**CNC vertical turning lathe for short, heavy parts**

**Who needs it, and why**
- Job shops and makers of pumps, wheels and rings. Their parts are awkward to hang on a horizontal lathe and move between machines too often.
- They want to turn, bore, drill and mill a part in one clamping.

**What it must do**
- Take parts up to 900 mm diameter, 600 mm high and 1,300 kg, loaded by overhead crane.
- Rough steel with a 10 kN cut at 400 mm diameter.
- Run to 1,000 rpm for small bores.
- Hold IT7 on turned diameters.
- Keep ten tools ready, with the next one in place within 2.5 s.
- Drive rotating tools at 60 N m and up to 2,500 rpm.
- Rapid moves: 12 m/min across, 6 m/min up and down.

**What it must fit**
- Spindle nose A2-15 to ISO 702-1. Tool shanks 32 mm square, boring bars 40 mm.
- Supply 400 V three-phase, fused at 125 A. Shop air at 6 bar.
- Chips drop into the customer's bin, 1,000 mm high, behind the machine.

**Limits**
- Floor space 6.5 m deep by 3.3 m wide, with everything the operator needs.
- Height 4.2 m. Mass 20 t.

**Surroundings and safety**
- General machine shop with coolant, hot chips and daily use.
- ISO 23125 for guarding, IEC 60204-1 for electrics, ISO 14122 wherever people stand above the floor.

**Business**
- 20 machines a year.
- Build cost under €230,000, with no more than €50,000 spent on tooling before the first delivery.

**Design reasoning**

**What the cut and the part ask for**

A 10 kN cut at 200 mm radius needs 2,000 N m at the spindle. I size for 12 kN at 210 mm, about 2,500 N m. The cut also pushes the tool toward the column, or toward the operator when the spindle runs in reverse, so the guides must hold in both directions. The part wants free space above and in front of it for the crane, which puts the iron behind the spindle.

**One column behind the swing**

I consider two ways to make the cross movement. Moving the spindle would put a 1.3 t part and about 2 t of spindle and chuck on the slide. Moving the tool means carrying slide and turret, also about 2 t, whatever the part weighs. I move the tool.

A portal with two columns would be stiffer, but it costs a second casting of some 3.4 t and closes both sides of the work space. One column, 1,160 wide and 500 deep, saves that cost. A saddle runs up its front and a slide runs along the saddle. The covers of the cross beam end 552 mm behind the spindle axis, clear of a 450 mm part radius. A hollow neck 200 mm long on the slide brings the turret forward over the spindle. The price is a reach of 900 mm from the column's ways to the tool.

Linear rails would be quicker, but 12 m/min doesn't need them. I choose cast-in box ways, hardened and ground, running on filled PTFE. A reverse cut tries to pull the slide's lower edge off its way. The tool tip lies 598 mm below the slide's middle and the keeper lands are 545 mm apart. Leaving out the slide's overhanging weight, which relieves it, the lower keeper takes 12/2 + 12 × 598/545 = 19 kN. Its liner is 33 × 602 mm, which gives about 1 MPa on average; the end nearer the tool carries more. Five M16 screws hold it. A forward cut tips the slide the other way: 12 × 368/502 = 9 kN on the upper keeper, plus the overhanging weight's pull, which I still have to work out.

Both axes have 50 × 10 ball screws. On Z, 30 N m gives 30 × 2π × 0.9/0.01 = 17 kN. On X, 22 N m gives 12 kN. The moving Z group weighs about 38 kN, far too much for that motor to hold all day. Two pulling cylinders, bore 80 and rod 36, carry 8,017 mm² × 4.7 MPa = 37.7 kN. If the oil line fails, their valves shut 32 bar in. The missing 12.3 kN is 18 N m at the screw after friction, and the motor brake holds 35.

**Torque and speed from one motor**

Belts of 210:460 alone would ask the motor for 2,000/2.19 = 913 N m. A two-speed gearbox, 1:1 and 1:4, lets a 37 kW motor of 307 N m do it: 307 × 2.19 × 4 = 2,690 N m, about 2,560 after losses. Eight SPB wedges carry 4.6 kW each.

The spindle runs in a cartridge that is built on the bench and lowered into the base. Two double-row roller bearings sit on 1:12 tapers against ground setting rings, which take out their clearance. A double-direction thrust bearing carries part and chuck.

The chuck is 1,000 mm across. A hydraulic cylinder pulls a wedge plunger 35 mm, and each jaw closes 8 mm. With 82 kN on the drawbar I expect about 90 kN at each jaw after friction.

**Twelve tools that don't let chips in**

A disc that lifts to index opens its joint to chips each time. I keep the disc down and lift a hidden toothed ring by 8 mm instead. This ring bridges one ring on the disc's shaft and one on the housing. At 20 bar its piston presses with 71,600 mm² × 2 MPa = 143 kN. A 12 kN cut 440 mm from the turret axis tries to part the 30 degree teeth with about 40 kN.

Twelve stations at 30 degrees cover the ten tools. The index motor works through a 10:1 head and 18:108 gears. The tool motor stands on the turret's axis and drives a bevel box inside the disc.

**Chips, coolant and the people outside**

The base is also the chip trough. Its floor falls 300 mm over 1,770 mm to the right, and a pipe with ten jets washes it. A bought conveyor lifts the chips out at the rear. Sealed bulkheads beside the column keep the wet side from the main motor.

The sliding door runs on into the roof, so the opening reaches 40 mm behind the spindle axis and a crane rope can hang over the chuck. The chuck face is 1,460 mm up, so the operator stands on an 825 mm platform. The skin is 2.5 mm sheet. Five 6 mm plates and a 6 mm hook inside the door line the jaws' plane at the front and sides.

**How it is made at 20 a year**

A full set of wooden patterns and core boxes for the big castings would use up the €50,000. I have base, column, saddle, slide and turret housing cast in GJL-300 from foam patterns cut for each pour. This allows closed ribbed boxes, but every room needs an opening for the sand. The castings are stress-relieved before machining.

Spindle, chuck body and tool disc are 42CrMo4. Toothed rings, index gears and wedge parts are case-hardened 20MnCr5 and ground. Enclosure, cabinet and tanks are laser-cut and folded, which needs no special dies. The platform's frame is mostly 40 mm square tube. I buy motors, gearbox, ball screws, bearings, cylinders, pumps, conveyor, safety window and controls.

**Order of building**

Level the base on its ten jack screws. Lower in the finished spindle, then fit main drive and belts. Bolt on the column, set it true, then ream and pin it. Saddle, Z screw and balance cylinders follow, then slide, way covers, the bench-built turret and the chuck. Tanks and conveyor go in next, then the enclosure from the skirts upward, the cabinet and last the platform.

**Check against the brief**

- Diameter 900 mm: met for turning. The tool reaches from past centre to 670 mm radius. Facing a part this wide to its centre allows no tool that hangs as low in the two stations on either side. One turning tool has this freedom as delivered; with ten tools loaded it takes planning. The top jaws, fully supported, grip outside diameters only to about 620 mm; larger parts are held by bore or hub, or need special jaws, which must still be drawn.
- Height 600 mm: met for outside turning down to 62 mm above the chuck face, with no long tool in the next station. Missed for deep bores: over a part this tall, only about 290 mm of boring bar can stand out below its holder and still clear the top. Full depth needs at least 310 mm more lift. The balance cylinders would then stand that much higher and be that much longer, ending at 3.61 + 2 × 0.31 = 4.23 m, over the 4.2 m allowed; I ask the buyer which bore depth he needs before the column is cast, and whether a thicker bar may do it, since 600 mm is fifteen diameters of 40.
- Part mass: not shown. A part of 1,450 kg with spindle and chuck puts about 31 kN on the thrust bearing, whose life has to be worked out.
- Crane loading: met. The door leaves 978 mm at the lock's tongue and 997 mm above it. A 900 mm part enters left of centre. Over the chuck the rope hangs only 40 mm from the roof's edge, so the hook block has to stay above the roof. That edge needs a rounded guard, so that a swinging load can't cut its sling there.
- Roughing cut: met in torque, 2,560 N m against 2,000. Whether it runs without chatter is to be tested.
- 1,000 rpm: missed with this chuck. Spindle and drive reach 1,200 rpm, but each jaw set weighs about 45 kg at 0.29 m radius and throws out 45 × 0.29 × 105² = 144 kN, more than its grip. I limit this chuck to about 630 rpm. A smaller chuck on the same nose can run faster. One rated for 1,000 rpm must come with the machine, standing as high as this one so that its jaws stay level with the 6 mm plates, and a safety-rated speed monitor must hold each chuck to its limit.
- IT7: to be tested. The 900 mm reach is the main risk.
- Tools: met in stations, twelve. Only six carry holders at delivery and the rest are plugged, so ten tools need four more holders, which must come with the machine.
- Next tool: about 1.8 s from one station to the next by calculation, to be tested. Half a turn takes about 3 s, so tools should be loaded in order of use.
- Driven tools: met as separate limits, 70 N m up to 1,500 rpm and a top speed of 3,000 rpm. At 2,500 rpm the motor's 11 kW leaves 42 N m. If the buyer wants 60 there too, it takes 16 kW; I have to ask him. The brake's hold on the spindle while milling needs its own sum.
- Rapids: met across, 15 m/min. Upward isn't shown: at 6 m/min the balance cylinders draw 48 l/min, and 3.7 kW at 70 bar gives 32 at most. The accumulator must be sized for the rest.
- Nose, shanks and bars: met in size. But the boring bar stands 360 mm out of its holder, nine diameters, where plain steel is good for about four. A damped bar must replace it.
- Supply: met, 94 A of 125. Air at 6 bar: met, for blow gun and 1 bar purge.
- Bin: met, with 1,150 mm under the conveyor's head.
- Floor space: met, 5.83 × 2.92 m with the service doors shut and without the customer's bin, which may be 0.95 m deep within the 6.5 m. Height: met, 3.82 m.
- Mass: to be weighed on the first machine, since my piece-by-piece estimate of 18.2 t leaves only 1.8 t. The specified 17 t must be raised to that estimate, because riggers choose their crane by it.
- ISO 23125: to be tested. An 11 kg top jaw leaving at 0.4 m radius and 630 rpm carries 3.8 kJ, and the plates are sized from handbook values only. Behind the chuck, beside the column, only 2.5 mm sheet stands in its way; plates must be added there.
- IEC 60204-1: to be tested.
- Coolant, hot chips and daily use: to be tested.
- ISO 14122: missed. The handrail's top is 965 mm above the deck where 1,100 is asked, and two rises plus one going make 592 mm where 600 is the least. The first step up from the floor is 285 mm where the others are 180. The deck's handrail must rise by 135 mm, with the knee rail midway, and also close the open right end; toe boards 100 mm high must replace the low rails, which leave a gap over the deck. The opening of up to about 300 mm between deck and base needs a cover. Four equal rises of 825/4 = 206 mm cure the stair: 2 × 206 + 232 = 644 mm, where 660 is the most.
- Tooling and build cost: not costed. Foam patterns, folded sheet, the single column and bought drives serve both. Both must be added up before castings are ordered.

None of these changes is in the model below yet. The speed monitor, the roof edge's guard, the rear plates, the boring bar, the specified mass, the open sums, and the deck's rails, cover and stair hold up its release.

design.py (build123d, millimetres) builds the pieces and their assembly, and ends with product, the parts list, where each made piece names the folder of its shop programs. Its other words: bodies: what moves as one, the first standing still; joins: how the copies of a body hold; joints: a tree, each at 0 in the pose drawn; stops: copies that meet at the end of a range; couples: gears, screws, belts and cables; followers: pushed along until they touch; order: each copy with the way it comes from, and how far; show: about six seconds of the product at work; beside: lies by the product; pushed: stays until it is moved on; yearly: how many are made in a year; spec: the ratings, loads, sizes and flows of such a product; drives: what moves each axis; tools: tool points with their payload; unit: two parts of one bought reducer or screw; harnesses: wires and cables with their ends, holds and runs, cut to length. Part 1 of 10:

FILE: design.py
"""CNC vertical turning lathe: 1,000 mm power chuck, twelve-station turret, enclosure and stair platform.

The origin is on the floor under the spindle; +x is toward the operator, +y to his right.
Base, column, saddle and enclosure panels are sized from this datum; other pieces have their own origin.
"""
import math
from collections import Counter
from functools import cache
from itertools import pairwise
from typing import NamedTuple

from build123d import *


X, Y, Z = Vector(1, 0, 0), Vector(0, 1, 0), Vector(0, 0, 1)
ADD, CUT = Mode.ADD, Mode.SUBTRACT
DATUM = Location()
SIDES = (-1, 1)


def about(middle, size):
    return middle - size / 2, middle + size / 2


def inset(span, margin):
    return span[0] + margin, span[1] - margin


def mid(span):
    return (span[0] + span[1]) / 2


def extent(span):
    return span[1] - span[0]


def spread(span, count):
    return [span[0] + extent(span) * k / (count - 1) for k in range(count)]


def grid(xs, ys, zs):
    return [(x, y, z) for x in xs for y in ys for z in zs]


def circle(d, count, z, start=0):
    return [tuple(Vector(d / 2, 0, z).rotate(Axis.Z, start + 360 * k / count)) for k in range(count)]


def frame(origin, x_dir, z_dir):
    return Plane(origin, x_dir, z_dir).location


class Ways(NamedTuple):
    """A pair of box ways and the carriage on them: x out of the faces, y across, z along."""
    span: float
    width: float
    thick: float
    length: float  # of the carriage
    lug: float  # how far the carriage reaches past each way
    plate: float  # from the ways' faces to the carriage's front
    keeper_screws: int
    feed: float  # where along the carriage the oil comes in


class Cover(NamedTuple):
    """A telescopic cover: x out of the ways' faces, y across, z from its fixed end toward the carriage."""
    ways: Ways
    leaves: int
    length: float  # of the first leaf
    growth: float  # from leaf to leaf
    t: float


class Tube(NamedTuple):
    """Like tubes along z; low and high are the mitres of the ends, rising toward x."""
    length: float
    places: list
    low: float = 0
    high: float = 0
    bolts: str = ""
    deep: float = 0  # along x, if it is not square


class Servo(NamedTuple):
    """A flange motor: the flange's face on z = 0, the shaft toward -z."""
    square: float
    length: float
    spigot: float
    circle: float
    hole: float
    shaft: float
    reach: float
    flange: float
    plug: str = "M23 6"
    axial: bool = False  # its sockets stand on the rear face, not on the side toward -x


class Gear(NamedTuple):
    """Like units that stand side by side on one of the cabinet's rails."""
    width: float
    height: float
    depth: float
    rail: int
    count: int = 1


class Relays(NamedTuple):
    """Relays behind one fuse. Their terminal block has the switched nets first, then the 0 V of each load's cable."""
    fuse: float
    nets: tuple
    returns: tuple


class Screws(NamedTuple):
    """Like screws or dowels: their heads bear at seats in each of the frames, and their shanks point along way through grip."""
    kind: str
    seats: list
    way: Vector
    grip: float
    frames: list = [DATUM]
    sunk: float = 0
    nut: bool = False

    @property
    def d(self):
        return int(self.kind.split()[-1].lstrip("M").split("x")[0])

    @property
    def length(self):
        return int(self.kind.split("x")[-1])

    @property
    def places(self):
        return [f * Plane(seat, z_dir=-self.way).location for f in self.frames for seat in self.seats]


class Port(NamedTuple):
    """A pipe thread to ISO 228."""
    d: float
    pitch: float
    depth: float


class Drilling(NamedTuple):
    """A straight passage from its mouth to a point inside, and past it by overrun."""
    mouth: tuple
    to: tuple
    d: float
    port: Port = None
    overrun: float = 0

    @property
    def place(self):
        return Plane(self.mouth, z_dir=Vector(self.mouth) - self.to).location

    @property
    def depth(self):
        return (Vector(self.mouth) - self.to).length + self.overrun


G18, G14, G38, G12, G34 = Port(9.73, 0.907, 11), Port(13.16, 1.337, 15), Port(16.66, 1.337, 15), Port(20.96, 1.814, 18), Port(26.44, 1.814, 20)
GALLERY, CROSS_DRILL, FITTING_H, OIL_TUBE, AIR_TUBE, TUBE_SEAT = 7, 5.5, 16, 4, 6, 8


def gallery(mouth, to, port=G18):
    return Drilling(mouth, to, GALLERY, port, GALLERY)


def elbow(inlet, corner, outlet):
    return [gallery(inlet, corner), Drilling(outlet, corner, CROSS_DRILL)]


COARSE = {4: 0.7, 5: 0.8, 6: 1, 8: 1.25, 10: 1.5, 12: 1.75, 16: 2, 20: 2.5, 24: 3, 30: 3.5}
CLEARANCE = {4: 4.5, 5: 5.5, 6: 6.6, 8: 9, 10: 11, 12: 13.5, 16: 17.5, 20: 22, 24: 26, 30: 33}
CAP_HEAD = {4: (7, 3), 5: (8.5, 4), 6: (10, 5), 8: (13, 6), 10: (16, 8), 12: (18, 10), 16: (24, 14), 20: (30, 17), 24: (36, 19), 30: (45, 22)}  # head, key
BUTTON_HEAD = {4: (7.6, 2.5), 5: (9.5, 3), 6: (10.5, 4), 8: (14, 5)}
NUT = {8: (13, 6.8), 16: (24, 14.8), 30: (46, 25.6)}  # across flats, height
HEX_HEAD = {16: 10, 30: 18.7}
KEY = {22: (6, 6, 2.8), 24: (8, 7, 3.3), 25: (8, 7, 3.3), 32: (10, 8, 3.3), 60: (18, 11, 4.4), 135: (36, 20, 8.4), 210: (50, 28, 11.4)}  # DIN 6885 by shaft: width, height, depth in the hub
PLAY, TIGHT, NIP = 0.04, 0.03, 0.01  # of a slip fit, a press fit and a bearing's seat

# ---- Base
BASE_X, BASE_Y = (-1530, 650), (-870, 950)
LEFT, BASE_FRONT = BASE_Y[0], BASE_X[1]
SOLE, REAR_DECK, BASE_TOP, STEP_X = 20, 680, 1110, -710
BASE_WALL, BASE_RIB, DECK_T, BASE_RIM = 30, 22, 60, 50
TROUGH_FLOOR = (1040, 740)  # it falls from the left to the conveyor
BOSS_D, BOSS_Z, SPINDLE_ROOM = 640, (630, 1080), 760
RIB_WINDOW, RIB_WINDOW_Z, RIB_WINDOW_XS, RIB_WINDOW_YS = 180, 260, (-1315, -930, -450, 410), (30, 400, 750)
HOSE_HOLE, CABLE_HOLE, CABLE_COLLAR = ((30, 330), 120), ((-780, -760), 70), (96, 25)  # in the rear wall and the rear deck
POCKET_W, POCKET_Z, NOTCH_TOP = 120, (130, 252), 75
POCKET_XS, POCKET_YS = (-1440, -600, 405), about(mid(BASE_Y), 700)
POCKETS = [  # each looks out of the base along its own x
    *(frame((x, y, 0), Y * side, Z) for y, side in zip(BASE_Y, SIDES) for x in POCKET_XS),
    *(frame((x, y, 0), X * side, Z) for x, side in zip(BASE_X, SIDES) for y in POCKET_YS)]
JACK_IN, JACK_D, JACK_LENGTH, PAD_D, PAD_H, PAD_SEAT = 55, 30, 100, 105, 64, 58
JACKS = [pocket * Pos(-JACK_IN, 0, 0) for pocket in POCKETS]
FORK_YS, FORK_W, FORK_TOP = about(mid(BASE_Y), 1290), 270, 140
TRUNNION_XS, TRUNNION_Z, TRUNNION_PAD = (-1405, 385), 460, (235, 10, 70)  # a pad's diameter, and its height on the left and on the right
TRUNNION_EDGE, TRUNNION_FILLET, TRUNNION = 4, 8, [(210, 28), (120, 155), (195, 190)]  # flange, neck, head
TRUNNIONS = [frame((x, y + side * pad, TRUNNION_Z), X, Y * side) for y, side, pad in zip(BASE_Y, SIDES, TRUNNION_PAD[1:]) for x in TRUNNION_XS]
SMALL_VENT, LARGE_VENT = ((-1315, -805), (295, 632)), ((-368, 232), (232, 688))
VENT_RIM, MESH_T, LID_T = 48, 1.5, 2
HATCH = ((-615, 55), (255, 700))

# ---- Column, saddle and slide
COLUMN_X, COLUMN_MID, COLUMN_W, COLUMN_TOP = (-1500, -1000), 280, 1160, 3280
COLUMN_Y = about(COLUMN_MID, COLUMN_W)
COLUMN_WALL, COLUMN_RIB, COLUMN_STOREYS, COLUMN_FOOT = 40, 22, 6, (1340, 80)
COLUMN_BOLT_XS, RECESS_FOOT = spread(inset(COLUMN_X, 60), 5), 1570  # below its recess the column is a full box
SHELF_X, SHELF_Y, SHELF_SLOPE = COLUMN_X[1] + 5, inset(COLUMN_Y, -25), (-835, 50)  # the base reaches back under the Z cover, and from there falls to the trough
Z_WAYS, X_WAYS = Ways(1120, 180, 60, 800, 100, 100, 6, 264), Ways(580, 120, 50, 620, 80, 140, 5, -60)
WAY_NECK, WAY_ROOT, WAY_RELIEF, LINER_T, KEEPER_T, GIB_T, GIB_TAPER, GIB_HEAD, GIB_SUNK = 40, 4, 1.5, 2, 35, 16, 1 / 100, (30, 14), 14
GIB_TAKE_UP, GIB_SCREW_GAP, GIB_SLOT, KEEPER_LAND = 20, 22, 12, 35  # one screw draws a gib in and one holds it back; a keeper bears on its way with a lined land
KEEPER_LINER_W = KEEPER_LAND + 2
Z_FACE, SADDLE_DEPTH = COLUMN_X[1] + WAY_NECK + Z_WAYS.thick, 300
X_FACE = Z_FACE + SADDLE_DEPTH  # the beam and its covers pass behind the swing of 1,100
SLIDE_NECK, NECK_WALL, NECK_FRONT = 200, 30, 50  # a cored box on the slide brings the turret forward over the spindle
SADDLE_Z, X_HEIGHT, SLIDE_Y, TURRET_Y = 2580, 2630, 840, 1050
Z_TRAVEL, X_TRAVEL, OVERRUN = (-510, 290), (-705, 60), 10
Z_RANGE, X_RANGE = inset(Z_TRAVEL, -OVERRUN), inset(X_TRAVEL, -OVERRUN)  # from buffer to buffer
Z_CARRIAGE, X_CARRIAGE = Pos(Z_FACE, COLUMN_MID, SADDLE_Z), frame((X_FACE, SLIDE_Y, X_HEIGHT), X, -Y)
BEAM_Y, BEAM_FRONT, BEAM_BACK = (-510, 1545), X_FACE - X_WAYS.thick - WAY_NECK, Z_FACE + 50  # its left end passes in front of the Z chain's clamp
Z_RECESS, X_RECESS, FEED_PAD = 620, 300, (300, 8)
WAYS_FOOT = SADDLE_Z + Z_RANGE[0] - Z_WAYS.length / 2 - 40
WIPER_LEGS, WIPER_T, WIPER_SUNK, RECESS_R, GLIDER_T = (24, 16), 5, 9, 6, 3  # the legs lie on a way's face and side
OIL_GROOVE, GROOVE_PITCH, GROOVE_MARGIN = (6, 1), 80, 14
Z_COVER, X_COVER, LEAF_STEP, LEAF_PLAY, LEAF_FLANGE = Cover(Z_WAYS, 3, 500, 6, 2), Cover(X_WAYS, 4, 280, 6, 1.5), 12, 0.3, 40
SADDLE_SPAN, GUARD_H, HEAD_WALL_TOP, HEAD_WALL_T, END_PLATE_T = about(SADDLE_Z, Z_WAYS.length), 430, 3745, 3, 6
Z_COVER_FOOT = Pos(Z_FACE, COLUMN_MID, BASE_TOP)
X_COVER_FEET = [frame((X_FACE, y, X_HEIGHT), X, -Y * side) for y, side in zip(BEAM_Y, SIDES)]
X_OPENINGS = [abs(y - SLIDE_Y) - X_WAYS.length / 2 for y in BEAM_Y]


def leaf_length(c, k):
    return c.length + k * c.growth


def leaf_starts(c, opening):
    """Where each leaf begins once the carriage has drawn them out: each hangs on the next by its lip."""
    starts = [opening - c.t - leaf_length(c, c.leaves - 1)]
    for k in range(c.leaves - 2, 0, -1):
        starts.append(max(starts[-1] + c.t + LEAF_PLAY - leaf_length(c, k), c.t))
    return [0, *reversed(starts)]


Z_LEAVES = [Z_COVER_FOOT * Pos(0, 0, max(z, Z_COVER.t)) for z in leaf_starts(Z_COVER, SADDLE_SPAN[0] - BASE_TOP)]
X_LEAF_STARTS = [leaf_starts(X_COVER, opening - side * (X_RANGE[1] + 5))[:-1] + leaf_starts(X_COVER, opening)[-1:] for opening, side in zip(X_OPENINGS, SIDES)]
X_LEAVES = list(zip(*([foot * Pos(0, 0, z) for z in starts] for foot, starts in zip(X_COVER_FEET, X_LEAF_STARTS))))
SADDLE_GUARD = Pos(Z_FACE, COLUMN_MID, SADDLE_SPAN[1] + Z_COVER.t)
UPPER_LEAF_L, UPPER_LEAF_LAP, UPPER_LEAF_LIP = 428, 20, 36  # it rides on the guard until its top lands on the ways' ends; its lips reach behind the ways
UPPER_LEAF = SADDLE_GUARD * Pos(0, 0, GUARD_H + Z_COVER.t - UPPER_LEAF_L)

# ---- Way oil: a metering block on top of each carriage, and a tube from it to each port
SADDLE_TOP, SLIDE_TOP, SADDLE_PORT_X, SLIDE_PORT_XS = SADDLE_SPAN[1], X_HEIGHT + X_WAYS.span / 2 + X_WAYS.lug, 66, (55, 85, 115)
METER_SIZE, METER_PITCH, METER_OUTLETS = (24, 162, 25), 15, 7
METERS = [Pos(Z_FACE + SADDLE_PORT_X, 60, SADDLE_TOP), Pos(X_FACE + SLIDE_PORT_XS[0], 720, SLIDE_TOP) * Rot(0, 0, 90)]
SADDLE_POSTS = [Pos(Z_FACE + SADDLE_PORT_X, y, SADDLE_TOP) for y in (-300, 520, 860)]
KEEPER_FEED_IN = 25  # from the slide's lower edge to the drilling that leads oil into its lower keeper

# ---- Feed drives, alike on both axes: z runs along the screw to the motor's flange
SCREW_HEIGHT, SCREW_D, LEAD, THREAD_Z = 100, 50, 10, (-1340, -230)
Z_SCREW_X, X_SCREW_X = Z_FACE - 130, X_FACE - 100
Z_FEED, X_FEED = Pos(Z_SCREW_X, COLUMN_MID, 3300), frame((X_SCREW_X, -40, X_HEIGHT), X, -Y)
FEEDS = [Z_FEED, X_FEED]
BALL_NUT_D, BALL_NUT_L, BALL_FLANGE, NUT_LUG = 75, 144, (110, 16), (140, 120)
FIXED_BEARING, TAIL_BEARING, FEED_LOCKNUT = (40, 90, 60), (40, 80, 18), (40, 58, 22)
BRACKET_L, TAIL_Z, BRACKET_FOOT, BRACKET_BOLTS, FEED_CAP_T = 235, (-1370, -1320), (280, 35), 230, 15
CAP_GAP = 0.6  # a feed cap's flange stands off its bracket, so that its screws clamp the bearings at any width
BUFFER_D, Z_BUFFER, X_BUFFER = (52, 75), 45, 62.5  # the ball nut meets a buffer after the overrun, and can squeeze it by 20 before anything else touches
BALL_NUTS = [feed * Pos(0, 0, -BRACKET_L - FEED_CAP_T - buffer - travel - BALL_FLANGE[1])  # at the flange's seat
             for feed, buffer, travel in ((Z_FEED, Z_BUFFER, Z_RANGE[1]), (X_FEED, X_BUFFER, -X_RANGE[0]))]
COUPLING_Z, COUPLING_WAIST, COUPLING_ROOM, SPIGOT_DEPTH = (-135, -25), 16, 100, 7
BRACKET_HALF, BRACKET_FLANGE, TAIL_HALF, TAIL_TOP, BRACKET_R = 70, (90, 35), 62, 50, 10
TAIL_BORES = [(TAIL_BEARING[1] + 2 * NIP, THREAD_Z[0] + 2), (SCREW_D + 4, TAIL_Z[1])]  # the tail bearing's outer ring floats in a seat that is open away from the motor
BRACKET_BORES = [(FIXED_BEARING[1], THREAD_Z[1] + FIXED_BEARING[2]), (76, THREAD_Z[1] + FIXED_BEARING[2] + 20), (COUPLING_ROOM, -SPIGOT_DEPTH), (114.3, 0)]
LIMIT_SWITCH, LIMIT_LEAD = (40, 26), OVERRUN - 2  # it senses the nut's lug this far before the buffer
LIMITS = [nut * frame((-SCREW_HEIGHT, 0, z), Y, X) for nut, (back, on) in zip(BALL_NUTS, (Z_RANGE, (-X_RANGE[1], -X_RANGE[0])))
          for z in inset((back - NUT_LUG[1], on), LIMIT_LEAD)]
Z_NUT, X_NUT = ((carriage.inverse() * nut).position for carriage, nut in zip((Z_CARRIAGE, X_CARRIAGE), BALL_NUTS))
Z_MOTOR = Servo(174, 400, BRACKET_BORES[-1][0], 200, 13.5, 35, 79, 18)  # servo 180 flange
X_MOTOR = Z_MOTOR._replace(length=300, axial=True)
BALANCE_PLATE_T, BALANCE_LUG_Z, BALANCE_ROD, BALANCE_BARREL = 30, (2200, 2280), 36, 95
BALANCE_PLATE, BALANCE_Z, BALANCE_ROOM, BALANCE_BORE = ((-245, 70), (-70, 70)), (-710, 290), (-670, 230), 80  # 47 bar under both pistons lifts 38 kN
BALANCE_PISTON = (900, 940)  # above the lug
TRANSFER_X, TRANSFER_TUBE, TRANSFER_BOSS, LOAD_VALVE = -66, (18, 13), 30, (44, 100)  # a steel tube on each barrel leads from its port down to the rod end
BALANCE_PORT = Drilling((TRANSFER_X - LOAD_VALVE[1], 0, 100), (TRANSFER_X, 0, 100), TRANSFER_TUBE[1], G12)  # its valve shuts the oil in under 32 bar, which leaves the Z brake 18 of its 35 N m
BALANCERS = [Pos(Z_SCREW_X, y, COLUMN_TOP + BALANCE_PLATE_T) for y in about(COLUMN_MID, 440)]

# ---- Spindle: z is counted from the nose's face
NOSE = Pos(0, 0, 1230)
TAPER_D, TAPER_H, TAPER_ANGLE, NOSE_FLANGE, NOSE_CIRCLE, BUTTON_D, BUTTON_SUNK = 285.775, 19, 7.125, (380, 60), 330.2, 35, 12  # ISO 702-1, A2-15
SPINDLE_BORE, SPINDLE_END = 100, -840
FRONT_BEARING, THRUST_BEARING, REAR_BEARING, SPACER_H = (240, 360, 92), (240, 360, 144), (220, 340, 90), 20
FRONT_LOCKNUT, REAR_LOCKNUT = (240, 300, 40), (200, 250, 30)
THRUST_WASHERS, THRUST_SHOULDER = (330, 72), 338  # of the thrust bearing: its shaft washers across, its housing washer wide
BEARING_TAPER, DRIVE_UP, SETTING_H = 1 / 12, 0.06, 10  # the locknuts drive the roller bearings up their tapers, against rings that are ground to leave no clearance
SETTING_RINGS = {"Front": (247.8, 276), "Rear": (227.6, 256)}  # bore and outside
CARTRIDGE_D, CARTRIDGE_Z, CARTRIDGE_SEAT = 470, (-590, -100), BOSS_Z[1] - NOSE.position.Z
FRONT_BEARING_Z = CARTRIDGE_Z[1] - FRONT_BEARING[2]
THRUST_BEARING_Z = FRONT_BEARING_Z - SPACER_H - THRUST_BEARING[2]
HOUSING_WASHER_Z = about(THRUST_BEARING_Z + THRUST_BEARING[2] / 2, THRUST_WASHERS[1])
FRONT_LOCKNUT_Z = THRUST_BEARING_Z - SPACER_H - FRONT_LOCKNUT[2]
REAR_BEARING_Z = CARTRIDGE_Z[0] + 20
FRONT_CAP_T, REAR_CAP_T, CAP_D, CARTRIDGE_FLANGE, CARTRIDGE_CIRCLE = 25, 15, 460, 620, 560
AIR_SEAL_D, AIR_SEAL, AIR_HOLE = 388, Rot(0, 0, 120), 36  # purge air comes up through the boss into the gap under the flinger
GREASE_R, GREASE_ZS = 206, {60: mid(HOUSING_WASHER_Z), 30: REAR_BEARING_Z + REAR_BEARING[2] / 2}  # by angle
FRONT_GREASE, GREASE_GROOVE = Rot(0, 0, -30), ((FRONT_BEARING[1] / 2 - 1, FRONT_BEARING[1] / 2 + 2), about(FRONT_BEARING_Z + FRONT_BEARING[2] / 2, 17))
PULLEY_HUB, PULLEY_Z, PULLEY_KEY_Z, SPINDLE_PITCH_D, MOTOR_PITCH_D = 210, (-800, -620), (-780, -640), 460, 210
BELTS, BELT_PITCH, BELT_WIDTH, GROOVE_ANGLE, BELT_GROOVE, PULLEY_W = 8, 19, 14, 38, (-14, 4), 158  # SPB with aramid cord: low range asks 4.6 kW of each at 288 rpm, and each is good for about 5.7
BELT_RIBS, BELT_BAND = 4, (4.5, 6.5)  # each belt joins four wedges with a band over the pulleys' rims
BELT_HEIGHT = NOSE.position.Z + PULLEY_Z[1] - PULLEY_W / 2
BRAKE_DISC, CYLINDER_FLANGE, CYLINDER_L = (460, 12), (310, 30), 160
TAIL_PILOT, CYLINDER_PILOT = (105, 8), (200, 5)  # the flange's spigots centre it in the spindle, and the cylinder on it
CYLINDER_TOP = SPINDLE_END - CYLINDER_FLANGE[1]
CYLINDER_BORE, CYLINDER_PISTON_Z = 200, about(CYLINDER_TOP - CYLINDER_L / 2, 40)
UNION_Z, UNION_D, TORQUE_PIN_Y, TORQUE_PIN_D = (CYLINDER_TOP - CYLINDER_L - 80, CYLINDER_TOP - CYLINDER_L), 120, -46, 20
UNION_PORTS = [Drilling((-UNION_D / 2 - 5, 0, z), (-UNION_D / 2 + 15, 0, z), GALLERY, G38) for z in (mid(UNION_Z), UNION_Z[1] - 15)]  # grip, release
UNION_DRAIN, POT_SIZE, LEAK_POT = frame((-UNION_D / 2 - 5, 0, UNION_Z[0] + 15), Y, -X), (70, 120, 60), Pos(-275, -45, SOLE + BASE_WALL)
POT_PORTS = [frame((side * POT_SIZE[0] / 2, -LEAK_POT.position.Y, z), Y, X * side) for side, z in ((1, 42), (-1, 15))]  # the inlet lies 43 below the drain; the pack sucks at the other
TAIL_ROD, TARGET_D, TARGET_Z, SENSOR_GAP, SENSOR_L = 16, 40, UNION_Z[0] - 28, 2, 45  # the piston's tail rod carries a disc past two switches
STAND_PAD, STAND_SOLE = (460, 10), ((-105, 105), (-200, -70))
STAND_Z, STAND_FOOT, STAND_Y, STAND_W, STAY_T, CALIPER_H = (SOLE + BASE_WALL + STAND_PAD[1], 385), 30, (-330, -190), 120, 6, 64
CALIPER_PORT = Drilling((-STAND_W / 2, STAND_Y[0] + 70, STAND_Z[1] + 20), (20 - STAND_W / 2, STAND_Y[0] + 70, STAND_Z[1] + 20), GALLERY, G38)
MAIN_DRIVE, MOTOR_PLATE_T, GEARBOX_FOOT, GEARBOX_TOP = Pos(-1130, -615, REAR_DECK), 30, 35, 410
MAIN_MOTOR = Servo(320, 800, 280, 350, 17.5, 60, 140, 30, "heavy-duty")
TENSION_TRAVEL, TENSION_WINDOW = (-25, 60), ((155, 225), 20)  # the plate goes forward to ship the belts and back to take them up; the screw's tip runs in the window
MOTOR_PLATE, GEARBOX_SPIGOT, TENSION_LUG = (530, 410), 250, ((-790, STEP_X), about(MAIN_DRIVE.position.Y, 60), (REAR_DECK, REAR_DECK + 45))
TENSION_SEAT = TENSION_LUG[0][0] - HEX_HEAD[16] - MAIN_DRIVE.position.X  # the screw's head bears on the lug and pushes the plate back
MOTOR_PULLEY_Z = about(BELT_HEIGHT - REAR_DECK, PULLEY_W)

# ---- Chuck, on the same datum
CHUCK_D, CHUCK_Z, ADAPTER = 1000, (32, 230), (520, 40)
JAWS = [NOSE * Rot(0, 0, 120 * k) for k in range(3)]
PLUNGER_D, PLUNGER_Z, PLUNGER_STROKE, JAW_STROKE = 220, (90, 190), 35, 8
WEDGE_R, WEDGE_W, WEDGE_STEM = (58, 82), 60, 30
MASTER_R, MASTER_FOOT, MASTER_Z, JAW_W, SERRATION_Z, SERRATION = (126, 492), 125, (125, 195), 85, 236, 3
MASTER_NECK = JAW_W - 0.6  # the foot guides the jaw; its neck passes free between the strips
SERRATION_ANGLE, SERRATION_CREST, STEM_FILLET = 60, 0.9, 10  # 3 x 60 degrees; the crests stand this far over the pitch line
TOP_JAW_R, TOP_JAW_TOP, JAW_SLOT, T_NUT_Z = (160, 340), 335, (26, 40), (195, 213, 244)  # the nut's neck is the tongue that locates the top jaw
STRIP_R, STRIP_W, STRIP_CORNER, COVER_D, COVER_T = (130, 488), 60, 10, 310, 8
COVER_SEAL, COVER_GROOVE = (296, 3), (2.3, 4)  # an O-ring under the cover wipes the jaws' tails: bore and cord; depth and width
CHUCK_DRAIN = ((20, ADAPTER[0] / 2 + 55), about(0, 24), (CHUCK_Z[0], ADAPTER[1] + 14))  # three channels over the adapter throw out what gets past the jaws
JAW_WAYS = [((0, CHUCK_D / 2 + 20), MASTER_FOOT, MASTER_Z[0]), ((STRIP_R[0] - 1, CHUCK_D / 2 + 20), JAW_W + 2 * STRIP_W + 1, MASTER_Z[1])]  # radii, width, floor
DRAWBAR_Z = (SPINDLE_END + 10, PLUNGER_Z[0])
DRAWBAR_D, DRAWBAR_THREAD, DRAWBAR_FLATS = 60, (42, 3, 50), (55, 30)
JAW_GREASE = elbow((MASTER_R[1], 0, MASTER_Z[0] + 25), (MASTER_R[1] - 60, 0, MASTER_Z[0] + 25), (MASTER_R[1] - 60, 0, MASTER_Z[0]))
JAW_GROOVE = (MASTER_R[0], MASTER_R[1] - 30)  # it leads the grease on to the wedge and the plunger
T_SLOT_R, T_SLOT_CORNER = (TOP_JAW_R[0] + 6, MASTER_R[1] + 30), 20  # the slot is blind toward the wedge
STROKE_SWITCHES = [NOSE * frame((0, TARGET_D / 2 + SENSOR_GAP, z), X, Y) for z in about(TARGET_Z, PLUNGER_STROKE)]

# ---- Turret: z is counted from the tool disc's underside
TURRET = Pos(0, TURRET_Y, 2050)
DISC_FLATS, DISC_H, DISC_ROOM, STATION_COUNT, STATION_Z, STATION_BORE, STATION_BOLTS = 580, 180, (400, 145), 12, 80, 75, 90
STATIONS = [TURRET * Rot(0, 0, 360 * k / STATION_COUNT - 90) * Pos(DISC_FLATS / 2, 0, STATION_Z) for k in range(STATION_COUNT)]  # the first one works
TURNING_STATIONS, BORING_STATIONS, SPARE_STATIONS = ([STATIONS[k] for k in numbers] for numbers in ((0, 2, 4, 8), (1,), (5, 6, 7, 9, 10, 11)))  # the spare ones are plugged
DRIVEN_STATION, LEDGE = STATIONS[3], 5  # a holder's top edge lies against the ledge over its station, which sets it square
BLOCK_W, BLOCK_CORNER, BLOCK_SPIGOT, TURNING_BLOCK, BORING_BLOCK, SHANK, BAR_D, BAR_OUT, BAR_REACH = 140, 6, 20, (110, -90), 130, 32, 40, 80, 430
LEDGE_Z = STATION_Z + BLOCK_W / 2 + PLAY
HOUSING_X, HOUSING_Y, HOUSING_Z, HOUSING_CORNER = (X_FACE + X_WAYS.plate + SLIDE_NECK, 240), (-240, 270), (250, 620), 50
HOUSING_FLANGE, TURRET_LID_T, DISC_COVER_T = (45, 800), 30, 4
TURRET_TOP = HOUSING_Z[1] + TURRET_LID_T
SHAFT_FLANGE, TURRET_BEARING, TURRET_BEARING_ZS, TURRET_LOCKNUT = (310, 215), (140, 190, 32), (290, 480), (135, 175, 25)
FACE_TEETH, TOOTH_H, TOOTH_GAP, TOOTH_FLANK, CLAMP_LIFT = 24, 6, 1, 30, 8
CLAMP_BORE, CLAMP_D, PISTON_D, PISTON_Z = 250, 370, 392, (285, 310)
ROTATING_TEETH, FIXED_TEETH, PITCH_PLANE = (CLAMP_BORE + 2, SHAFT_FLANGE[0] - 4), (SHAFT_FLANGE[0] + 4, CLAMP_D - 4), HOUSING_Z[0] + (TOOTH_H + TOOTH_GAP) / 2
FITTING_RING = (TURRET_BEARING[0] + 0.1, 158, 5)  # under the lower bearing; it is ground to bring the rotating teeth level with the fixed ones
CORD, SEAL_GROOVE, LEAD_IN = 5.3, (4.6, 7.2), (1, 3)  # O-rings and their housings to ISO 3601: depth and width of a groove, depth and length of a lead-in
SEALS = {  # the diameter that each seals on, its height, and whether its groove lies outside (1) or inside (-1) of that
    "Piston seal": (PISTON_D, mid(PISTON_Z), -1), "Hub seal": (CLAMP_BORE, mid(PISTON_Z), 1), "Rod seal": (CLAMP_D, 276, 1), "Gland seal": (PISTON_D, 265.5, -1),
    "Disc seal": (SHAFT_FLANGE[0], 198, 1), "Drawbar seal": (DRAWBAR_D, 30, 1)}
CLAMP_GALLERY = ((CLAMP_BORE / 2 + 15, PISTON_D / 2), (PISTON_Z[1] + CLAMP_LIFT, PISTON_Z[1] + CLAMP_LIFT + 14))  # the lifted piston stops on the land inside it, below the port
OIL_PORTS = [Drilling((x, HOUSING_Y[1], z), (x, PISTON_D / 2 - 12, z), d, port) for x, z, d, port in ((-45, mid(CLAMP_GALLERY[1]), 11, G12), (45, PISTON_Z[0] - 1, GALLERY, G38))]  # clamp, lift
TURRET_GREASE = [gallery((75, HOUSING_Y[1], z), (75, y, z)) for y, z in ((40, 340), (40, 468), (155, 540))]  # lower bearing and on to the coupling, upper bearing, gears
CLAMP_SWITCH_ZS, CLAMP_SWITCH_L = (PISTON_Z[1] + CLAMP_LIFT - 2, PISTON_Z[0]), 95  # one senses the lifted piston's upper edge, the other the clamped piston's lower edge
CLAMP_SWITCHES = [TURRET * frame((0, PISTON_D / 2 + 1, z), X, Y) for z in CLAMP_SWITCH_ZS]
GLAND_REBATE = (PISTON_D - 6, PISTON_Z[0] - 8)  # diameter and floor: the gland ring stands back from the lower switch
CLAMP_SWITCH_SEAT = HOUSING_Y[1] - PISTON_D / 2 - 1
COOLANT_D, COOLANT_AT, COOLANT_BUSH = 10.5, (212, 26, STATION_Z + 58), (18, 20)  # out along a station, beside its middle, height; only the working station lies under the bush
BUSH_SEAL, BUSH_ROOM = (12, 3), 2.4  # an O-ring, squeezed behind the floating bush, seals it and presses it on the disc
COOLANT_XY = (COOLANT_AT[1], -COOLANT_AT[0])
COOLANT_SEALS = [(z - BUSH_ROOM, z) for z in (DISC_H + COOLANT_BUSH[1] + BUSH_ROOM, *HOUSING_Z)]  # two more lie in counterbores where the passage crosses the housing's faces
HOUSING_BORES = [(PISTON_D + 12, HOUSING_Z[0] + 8), (PISTON_D, HOUSING_Z[0] + 12), (TURRET_BEARING[1] - TIGHT, TURRET_BEARING_ZS[0] + TURRET_BEARING[2]), (178, TURRET_BEARING_ZS[1]),
                 (TURRET_BEARING[1] - TIGHT, TURRET_BEARING_ZS[1] + TURRET_BEARING[2]), (350, HOUSING_Z[1])]
PISTON_ROOM, LID_BOSS = ((CLAMP_BORE / 2 - PLAY, PISTON_D / 2), (HOUSING_Z[0], PISTON_Z[1] + CLAMP_LIFT)), (244, HOUSING_Z[1] - 15)
HOUSING_LEAD_INS = [(PISTON_D, HOUSING_BORES[0][1], 1, 1), (CLAMP_BORE - 2 * PLAY, HOUSING_BORES[1][1], -1, 1)]
MODULE, GEAR_TEETH, PINION_TEETH, BACKLASH, GEAR_Z = 3, 108, 18, 0.15, (520, 560)
GEAR_FLOOR, PINION_Y, PINION_BEARING = TURRET_BEARING_ZS[1] + TURRET_BEARING[2], MODULE * (GEAR_TEETH + PINION_TEETH) / 2, (20, 47, 14)
GEAR_KEY_SEAT, GEAR_KEY_CORNER = (GEAR_FLOOR + 2, GEAR_Z[1] - 1), 2.5  # the seat's round corners lie beyond the key
PINION_BORES = [(80, GEAR_FLOOR), (PINION_BEARING[1] - NIP, GEAR_FLOOR - PINION_BEARING[2]), (41, GEAR_FLOOR - PINION_BEARING[2] - 3)]  # diameter, floor
INDEX_MOTOR, TOOL_MOTOR = Servo(130, 280, 110, 145, 9, 24, 58, 14, axial=True), Servo(204, 490, 180, 215, 13.5, 32, 80, 18, "M40")
INDEX_DRIVE, TOOL_DRIVE = TURRET * Pos(0, PINION_Y, TURRET_TOP), TURRET * Pos(0, 0, TURRET_TOP)
REDUCER = Servo(120, 140, 110, 130, 9, 25, 58, 14)  # the index motor's gear head, 10:1, planetary square 115; through 60:1 the tooled disc's 40 kg m2 are five times the rotor's
INDEX_SEAT = INDEX_DRIVE * Pos(0, 0, REDUCER.length)
PINION_HOLE, COOLANT_PORT = 64, Drilling((*COOLANT_XY, TURRET_TOP), (*COOLANT_XY, HOUSING_Z[1]), COOLANT_D, G12)
BEVEL_BOX, BEVEL_SHAFT, TUBE_D, TUBE_FLANGE_Z = 110, 22, 96, (630, 644)
TUBE_END = STATION_Z + BEVEL_BOX / 2
TANG, DOG_D, TANG_GUIDE_T, BEVEL_LUGS = (24, 10), 40, 6, (170, 80, 16)
TANG_GUIDE_TOP = STATION_Z - TANG[1] / 2 - 0.1  # a standing plate under the tangs keeps them flat while they are out of the dog
UPPER_TOOL_BEARING, LOWER_TOOL_BEARING, TOOL_BEARING_ZS = (50, 80, 16), (35, 62, 14), (190, 620)
HOOD_FRONT, HOOD_TOP, HOOD_SKIRT, GUARD_FRONT = 110, 1285, 100, -130
TURRET_BOX, TURRET_BOX_SIZE = TURRET * Pos(166, -122, TURRET_TOP), 104

# ---- Enclosure
SHEET, FLANGE, SEAM = 2.5, 36, 20  # the screws stand SEAM in from a panel's face
REAR, FRONT, RIGHT = -1590, 915, 1600
PILLAR_X, PILLAR_Y, PILLAR_KNEE, PILLAR_TOP, PILLAR_FOOT_T = 870, -685, 3440, 3710, 5
SKIRT_KNEE, SILL, SILL_BACK, ROOF, ROOF_FRONT = 1265, 1410, 790, 3750, -40
WALL_SEAM, TOP_SEAM = -790, (-415, 3275)
OPENING_Y, FRONT_KNEE, FRONT_TOP, RIB_T = 460, 3420, 3720, 3
SILL_Y, FRONT_Y = inset((PILLAR_Y, OPENING_Y), 1), (OPENING_Y, RIGHT - SHEET)
FOOT_H, FOOT_PLATE_T = 110, 10
LEFT_LINE, RIGHT_LINE = LEFT + SEAM, RIGHT - SEAM
WALL_FEET = [Pos(x, RIGHT_LINE - 3, FOOT_H - FOOT_PLATE_T) for x in (-1450, -500, 450)]
BOX_DEPTH, BOX_SLOPE, BOX_FLANGE, BOX_LIP = 80, 76, 32, 12
LONG_BOX, SHORT_BOX = ((-750, -346), (1562, 3005)), ((-213, 89), (2540, 3512))
SMALL_PLATE, LARGE_PLATE = ((-1550, -922), (1093, 1285)), ((-1585, -805), (686, 1072))
SERVICE_DOOR, FLAP_T, HINGE_OUT, HINGE_H, LATCH_IN = ((-1490, -905), (1560, 3030)), 18, 8, 40, 50
ROOF_PANEL, REAR_PANEL = 755, (ROOF - SILL) / 2
ROOFS = [Pos(ROOF_FRONT - k * ROOF_PANEL, 0, ROOF + SHEET) for k in range(2)]
REAR_PANELS = [Pos(REAR - SHEET, 0, SILL + k * REAR_PANEL) for k in range(2)]
BULKHEAD_BACK, BULKHEAD_Z, BULKHEAD_FLANGE, FLOOR_LIP = COLUMN_X[1] - 30, (BASE_TOP + SHEET, 3705), 50, STEP_X + 20  # both are sealed to the skin, and their floors end over the base
BULKHEAD_X, BULKHEAD_JOG, SEAM_NOTCH = -940, -445, 4 * SHEET  # the left one steps forward round the main motor
BURST_PLATE, BURST_Z = (820, 6), (SILL + 10, 1590)  # length and thickness of the plates that line the walls in the jaws' plane
BURST_PLATES = [*(frame((x, y, 0), Y * side, Z) for y, side in ((LEFT + SHEET, 1), (RIGHT - SHEET, -1)) for x in about(40, BURST_PLATE[0])), frame((FRONT - SHEET, 940, 0), -X, Z)]
SLING_D, SLING_Y = 150, 1110  # with the door shut and the turret run in, the slings drop through the roof onto the right trunnions
SLING_HOLES = [*(roof * Pos(TRUNNION_XS[0] - ROOFS[1].position.X, SLING_Y, 0) for roof in ROOFS), Pos(TRUNNION_XS[1], SLING_Y, FRONT_TOP)]

# ---- Energy chains of round, closed links; each end lies in a clamp whose y points along the lines
CHAIN_D, CHAIN_R, CHAIN_AXIS, CHAIN_CLAMP, TROUGH_T, CHAIN_ARM_T = 70, 150, 38, (104, 40, 78), 2, 4
X_CHAIN_X, CHAIN_PAD_YS, CHAIN_PAD, CHAIN_ARM_Y, CHAIN_ARM_X = X_FACE - 170, (-300, 780, 1400), (CHAIN_CLAMP[0], 80), 1115, (X_FACE - 40, X_FACE + 20)
Z_CHAIN = [frame((BULKHEAD_X, BEAM_Y[0] - END_PLATE_T - CHAIN_AXIS, 2370), Y, X), frame((BULKHEAD_X + CHAIN_AXIS + 2 * CHAIN_R, BEAM_Y[0] - END_PLATE_T, 2480), X, -Y)]
X_CHAIN = [Pos(X_CHAIN_X, y, SADDLE_TOP + TROUGH_T + lift) for y, lift in ((CHAIN_PAD_YS[1], 0), (CHAIN_ARM_Y, 2 * CHAIN_R))]
Z_CHAIN_ENDS, X_CHAIN_ENDS = ([(clamp * Pos(0, 0, CHAIN_AXIS)).position for clamp in clamps] for clamps in (Z_CHAIN, X_CHAIN))
CHAIN_BORE, CHAIN_PITCH, CHAIN_COLLAR, Z_CHAIN_LINKS, X_CHAIN_LINKS = 56, 25, 18, 50, 40
LINE_CLAMP = Pos(X_CHAIN_X, CHAIN_PAD_YS[0], SADDLE_TOP)
# Strain relief: on the saddle, slit bushes grip the lines in the clamps; behind the chains' other ends they are strapped to the bulkhead and to the arm's tongue
BUSH_SQUEEZE = 0.5
CHAIN_BUSH = (46, CHAIN_D + BUSH_SQUEEZE, 22)
CHAIN_BUSHES = [clamp * frame((0, side * CHAIN_CLAMP[1] / 2, CHAIN_AXIS), X, -Y * side) for clamp, side in ((Z_CHAIN[1], 1), (X_CHAIN[0], -1), (LINE_CLAMP, -1))]
STRAP_Z, STRAP_SPAN, STRAP_SLOT = 2485, 36, (5, 14)
TONGUE_W, TONGUE_X, TONGUE_AT = 30, (X_FACE - 105, X_FACE - 18), (X_FACE - 35, 965)
ARM_POST = frame((CHAIN_ARM_X[0] + CHAIN_ARM_T, 1130, 3210), Y, X)
BULKHEAD_SLOT, CHAIN_WINDOW = ((-600, -490), (2520, 2790)), ((-145, -45), (-100, 70))
SLOT_SEAL_T, SLOT_SEAL_LAP, SLOT_SEAL_HOLE, WINDOW_SEAL_HOLE = 2, 20, ((-582, -508), (2560, 2700)), ((-132, -84), (2, 78))

# ---- Sliding door
DOOR_X, DOOR_Y, DOOR_KNEE, DOOR_TOP, DOOR_BACK, DOOR_T = 868, (200, 1380), 3420, 3690, -20, 30
DOOR_BAR_Z, DOOR_BAR_T, DOOR_RANGE = (1418, 1475), 12, (PILLAR_Y - DOOR_Y[0], 130)
WINDOW, WINDOW_LAP, PANE_T, GLASS_T, GASKET_T, WINDOW_FLANGE = ((510, 1070), (1850, 2950)), 40, 12, 6, 3, 28  # glass toward the work, polycarbonate behind it, undrilled
PANE, WINDOW_T = [inset(span, -WINDOW_LAP) for span in WINDOW], PANE_T + GLASS_T + 2 * GASKET_T
WINDOW_RIM = [inset(span, -GASKET_T - SHEET) for span in PANE]
HANDLE_Y, HANDLE_Z, HANDLE_OUT = 260, (1785, 2331), 47
TRACK_X, TRACK, ROLLER_D = 840, 16, 40
# The hook lines the door in the jaws' plane, sheds coolant inside the sill, and reaches round under the sill's lip
DOOR_HOOK, HOOK_T = [(DOOR_X - SHEET, 1720), (DOOR_X - SHEET, 1560), (SILL_BACK - 3, 1485), (SILL_BACK - 3, SILL - 42), (SILL_BACK + 34, SILL - 42)], 6
DOOR_PIN, DOOR_PINS = (12, 18), [frame((DOOR_X - 17, PILLAR_Y, z), X, Y) for z in (1750, 3150)]  # on the pillar; they hold the shut door's edge
ROLLERS = [frame((DOOR_X - DOOR_BAR_T, y, SILL + TRACK + ROLLER_D / 2), Y, X) for y in inset(DOOR_Y, 300)]
RAIL_X, RAIL_Y, RAIL_BED_X, RAIL_BED_Y, RAIL_BED_T, RAIL_COVER_TOP = 548, (215, 1575), (508, 610), (392, 1710), 6, 3815
RAIL_FOOT = FRONT_TOP + RAIL_BED_T + 36  # rail 25 in flange blocks, foot up
RAIL_BLOCKS, BLOCK_FLANGE = [Pos(RAIL_X, y, FRONT_TOP + RAIL_BED_T) for y in (505, 640)], 15
DOOR_BUFFER = frame((RAIL_BED_X[1] - 18, RAIL_BED_Y[0], 3742), X, -Y)
INTERLOCK_X, INTERLOCK_Z = (797, 829), 1505
INTERLOCK_SOCKET = frame((INTERLOCK_X[0] - 10, PILLAR_Y - 30, SILL + 40), Y, -X)

# ---- Control panel: x across its face, y up it, z out of it
PANEL_SIZE, PANEL_SWING, PANEL_PIVOT, WASHER_T = (604, 600, 100), 22, (60, -75), 4
PIVOT = Vector(993, 502, 1912)
PANEL = Pos(PIVOT) * Rot(0, 0, -PANEL_SWING) * frame((0, 0, 0), Y, X) * Pos(-PANEL_PIVOT[0], 0, -PANEL_PIVOT[1])
BRACKET_X, BRACKET_Y, BRACKET_H, PIVOT_SHANK, PIVOT_THREAD = (FRONT, 1027), (468, 640), 80, (20, 70), (16, 22)
PANEL_BRACKETS = [Pos(PIVOT + Z * z) for z in inset((0, PANEL_SIZE[1]), -WASHER_T - BRACKET_H / 2)]
PIVOTS = [frame(PIVOT + Z * z, X, Z * side) for z, side in zip((0, PANEL_SIZE[1]), SIDES)]
SLEEVE, SLEEVE_FLANGE, CABLE_WAY = (28, 36, 24), (44, 8), (50, -9, 96)  # the lower pivot is hollow: bore, journal, length; the way to it: bore, height, depth
SCREEN_UNIT, SWITCH_PLATE, SWITCH_PLATE_T, KEYPAD = ((58, 578), (352, 572)), ((58, 578), (80, 347)), 3, ((300, 520), (102, 254))
PANEL_HOLE, PANEL_THREAD = 22.5, 22  # 22 device
SELECTORS = [(x, 306) for x in (120, 201, 269, 337, 474, 542)]
START_BUTTON, HOLD_BUTTON, POWER_BUTTON, STOP_BUTTON, HANDWHEEL, KEY_AT = (99, 190), (153, 190), (548, 205), (116, 122), (231, 126), (124, 36)
SWITCHES = [PANEL * Pos(*at, SWITCH_PLATE_T) for at in (START_BUTTON, HOLD_BUTTON, POWER_BUTTON, STOP_BUTTON, HANDWHEEL, *SELECTORS)]
KEY_SWITCH, SIGNAL_LAMP = PANEL * Pos(*KEY_AT, 0), PANEL * frame((525, PANEL_SIZE[1], -45), X, Y)
LAMP_STEM, LENS = 208, (62, 59)

# ---- Cabinet
CABINET_X, CABINET_Y, CABINET_Z, CABINET_LIP = (-2100 + FLAP_T, -1750), (-840, 840), (1115, 2435), 40
DUCT_Y, DUCT_Z, MULLION_W = inset(CABINET_Y, 2 * SHEET), (1372, CABINET_Z[1] - 2 * SHEET), 100
ARM_YS, ARM_W, ARM_Z, ARM_T, ARM_R, ARM_BOLT = (-260, 710), 90, (1135, 1360), 8, 12, 50
UPRIGHT_YS, UPRIGHT, PLATE_Y, PLATE_Z = sorted(side * (y + ARM_BOLT) for y in ARM_YS for side in SIDES), (40, 20), (55, 790), (1165, 2385)
PLATE_FACE = CABINET_X[1] - 2 * SHEET - UPRIGHT[1]
DUCT_FAN, DUCT_GRILLE = (frame((mid((CABINET_X[1], REAR)), DUCT_Y[0], z), X, -Y) for z in (2348, 2105))
MAIN_SWITCH, HEAT_EXCHANGER = frame((-1985, CABINET_Y[0], 1448), X, -Y), frame((mid(CABINET_X), CABINET_Y[1], 1900), -X, Y)
CONDUIT_D, HUB_BORE, SUPPLY_HUB = 24, 50, Pos(-1950, -803, CABINET_Z[1])
CONDUITS = {  # diameter, x in the cabinet's floor, y, height in the rear skirt
    "spindle": (CONDUIT_D, -1942, -760, 985), "lights": (CONDUIT_D, -1883, -760, 1035),
    "main motor": (28, -1900, -615, 880), "column": (56, -1900, -440, 900), "hoses": (56, None, -350, 810), "tank": (40, -1930, 260, None), "panel": (28, -1900, -690, 1000)}
FLOOR_HOLES = {name: frame((x, y, CABINET_Z[0]), X, -Z) for name, (_, x, y, _) in CONDUITS.items() if x}
SKIRT_HOLES = {name: frame((REAR - SHEET, y, z), Y, -X) for name, (*_, y, z) in CONDUITS.items() if z}
GROMMETS = {d: [places[name] for places in (FLOOR_HOLES, SKIRT_HOLES) for name in places if CONDUITS[name][0] == d] for d, *_ in CONDUITS.values()}
GROMMET_NAMES, GROMMET_WALL = dict(zip(GROMMETS, ("Grommet", "Power grommet", "Trunk grommet", "Tank grommet"))), 4
CABINET_DOOR = (extent(CABINET_Y) / 2 - 42, extent(CABINET_Z) - 40)

FLAPS = [  # place, width and height of the service door and of the cabinet's two doors
    (Pos(SERVICE_DOOR[0][1] + HINGE_OUT, LEFT - FLAP_T, mid(SERVICE_DOOR[1])), *map(extent, SERVICE_DOOR)),
    *((frame((CABINET_X[0] - FLAP_T, y, mid(CABINET_Z)), Y * side, -Z * side), *CABINET_DOOR) for y, side in zip(inset(CABINET_Y, 20 - HINGE_OUT), SIDES))]
LATCHES = [place * frame((LATCH_IN - HINGE_OUT - width, 0, 0), -X, -Y) for place, width, _ in FLAPS]
CAM_DEPTH, CAM_T, LOCK_BARREL = FLAP_T + SHEET + 0.1, 3, 17  # the doors open only with a key, as IEC 60204-1 asks
DOOR_SEAL = (4, 14)  # its edges, in from the door's
AMPLIFIER_H, AMPLIFIER_DEPTH, AMPLIFIER_Z = 380, 240, 2100
AMPLIFIERS = {"Supply module": (150, -705), "Spindle amplifier": (300, -476), "Tool amplifier": (90, -277), "Feed amplifier": (90, -183), "Index amplifier": (60, -104)}  # width, y
HEAT_SINKS, SINK_H, FIN = {"Supply module": 62, "Spindle amplifier": 254, "Tool amplifier": 62}, 340, (2, 12, 100)  # widths; the fins stand in the air duct: thickness, pitch, height
BAFFLE_TOP, BAFFLE_Y, BAFFLE_Z = 2274, -752, AMPLIFIER_Z - SINK_H / 2 - 8  # it parts grille from fan: the air goes down behind the grille and up through the fins
LINK_BAR, LINK_Y, LINK_SHROUD, LINK_COVER_T, BARB = (4, 15), (-720, -89), 16, 3, 0.6
LINK_ROWS, LINK_FACE = about(AMPLIFIER_H / 2 - 42, 30), AMPLIFIER_DEPTH + 8
LINK_BARS = [Pos(PLATE_FACE - LINK_FACE + LINK_BAR[0] / 2, 0, AMPLIFIER_Z + z) for z in LINK_ROWS]
MAIN_BREAKER, CONTACTOR, REACTOR, EARTH_BAR, GEAR_FOOT_T, POWER_DEPTH = (105, 165, 72), (90, 150, 140), (160, 170, 150), (260, 30, 36), 4, 80  # width, height, depth


def on_plate(y, z):
    """On a mounting plate: y up, z toward the doors."""
    return frame((PLATE_FACE, y, z), -Y, -X)


AMPLIFIER_FACES = [on_plate(y, AMPLIFIER_Z) for _, y in AMPLIFIERS.values()]
CONTACTOR_AT, REACTOR_AT, EARTH_BAR_AT = *(on_plate(AMPLIFIERS["Supply module"][1], z) for z in (1450, 1710)), on_plate(-400, 1750)
DIN_ZS, DIN_Y, GEAR_GAP, TERMINAL_PITCH = (2150, 1800, 1450), (125, 785), 2, 6
RAIL_GEAR = {
    "Branch breaker": Gear(54, 90, 75, 0), "Distribution block": Gear(90, 90, 60, 0), "Motor starter": Gear(45, 170, 130, 0, 3), "Power supply": Gear(65, 125, 125, 0),
    "Transformer": Gear(120, 120, 110, 0), "Breaker": Gear(36, 90, 75, 0, 4),
    "Fuse module": Gear(126, 110, 80, 1), "Safety relay": Gear(68, 100, 115, 1), "Input unit": Gear(170, 130, 70, 1), "Board carrier": Gear(236, 106, 24, 1),
    "Terminal strip": Gear(30 * TERMINAL_PITCH, 60, 48, 2, 3), "Earth block": Gear(60, 60, 48, 2)}


def gear_place(name, n=1):
    """The units of a rail follow each other from its left end."""
    g = RAIL_GEAR[name]
    taken = sum((other.width + GEAR_GAP) * other.count for other in list(RAIL_GEAR.values())[:list(RAIL_GEAR).index(name)] if other.rail == g.rail)
    return on_plate(DIN_Y[0] + 25 + taken + (n - 1) * (g.width + GEAR_GAP) + g.width / 2, DIN_ZS[g.rail])


WIRE_DUCT, WIRE_DUCT_L, WIRE_DUCT_WALL, WIRE_DUCT_BOLTS, WIRE_SLOT = (60, 80), 675, 2, 400, (15, 25)  # width and depth; a slot's width and pitch
WIRE_DUCT_ZS, SPINE_Y = [z + 175 for z in DIN_ZS], PLATE_Y[0] + WIRE_DUCT[0] / 2
WIRE_DUCTS = [on_plate(SPINE_Y + side * (WIRE_DUCT[0] + WIRE_DUCT_L) / 2, z) for side, zs in ((1, WIRE_DUCT_ZS), (-1, WIRE_DUCT_ZS[-1:])) for z in zs]
SPINE_DUCT = on_plate(SPINE_Y, WIRE_DUCT_ZS[1]) * Rot(0, 0, 90)
BOARD, BOARD_T, BOARD_LIFT, RELAY_PITCH, TERMINAL_IN = (230, 100), 1.6, 20, 14, 8
RELAY_BOARD = gear_place("Board carrier") * Pos(0, 0, BOARD_LIFT)
RELAYS = {  # by terminal block; J1 takes the supply and J2 the coils' inputs
    "J3": Relays(5, ("grip", "release", "turret lift", "turret clamp", "spindle brake"), ("valves",)), "J4": Relays(4, ("low range", "high range"), ("gear shift",)),
    "J5": Relays(2, ("brake release", "door lock"), ("Z brake", "interlock")), "J6": Relays(2.5, ("turret lamp", "work lamp"), ("turret lamp", "work lamp"))}
RELAY_NETS = [net for group in RELAYS.values() for net in group.nets]
BOARD_COLUMNS = {name: (k + 1) * RELAY_PITCH - BOARD[0] / 2 for k, name in enumerate(name for ref, group in RELAYS.items() for name in (ref, *group.nets))}  # a fuse, then its relays
BOARD_TERMINALS = {"J1": (BOARD_COLUMNS["J3"], -1), "J2": (0, 1), **{ref: (mid([BOARD_COLUMNS[group.nets[k]] for k in (0, -1)]), -1) for ref, group in RELAYS.items()}}  # x and edge
EARTH_TABS = [Pos(0, 0, -150) * place * frame((-90, LID_T, 0), X, Y) for place, *_ in FLAPS[1:]]
EARTH_POINT, LUG_T = Vector(-1470, -690, REAR_DECK), 2

# ---- Coolant, chips, oil, air and light
TANK_H, TANK_T, TANK_REAR, TANK_SEAM = 250, 3, -2690, -1100
CHIP_TANK, CLEAN_TANK = ((TANK_REAR, 585), (BASE_Y[1], 1540)), ((TANK_REAR, -1620), (-420, BASE_Y[1]))
WEIR, TANK_LID_T = ((-2600, -2250), (60, 200)), 6  # the lid is a plate that carries the power pack and a fitter
TANK_LID = TANK_H + TANK_LID_T
CONVEYOR_Y, CONVEYOR_H, CONVEYOR_KNEE, CONVEYOR_HEAD = (1000, 1500), 320, -2000, (-2800, 1310)
COOLANT_PUMP, SKIMMER, POWER_PACK = Pos(-2230, -290, TANK_LID), Pos(-2490, -310, TANK_LID), Pos(-2050, 560, TANK_LID)
LUBRICATOR, AIR_OUTLET = frame((-1280, COLUMN_Y[0], 2200), X, -Y), frame((-752, LEFT, 760), X, -Y)
WORK_LAMP_L, WORK_LAMPS = 480, [TURRET * frame((HOOD_FRONT, -86, 1020), Y, X), frame((BULKHEAD_X, -720, 2600), Y, X)]
PACK_PORTS = [frame((x, -200, 375), X, -Y) for x in spread((-30, 250), 8)]  # turret twice, balancers, drain, chuck twice, brake
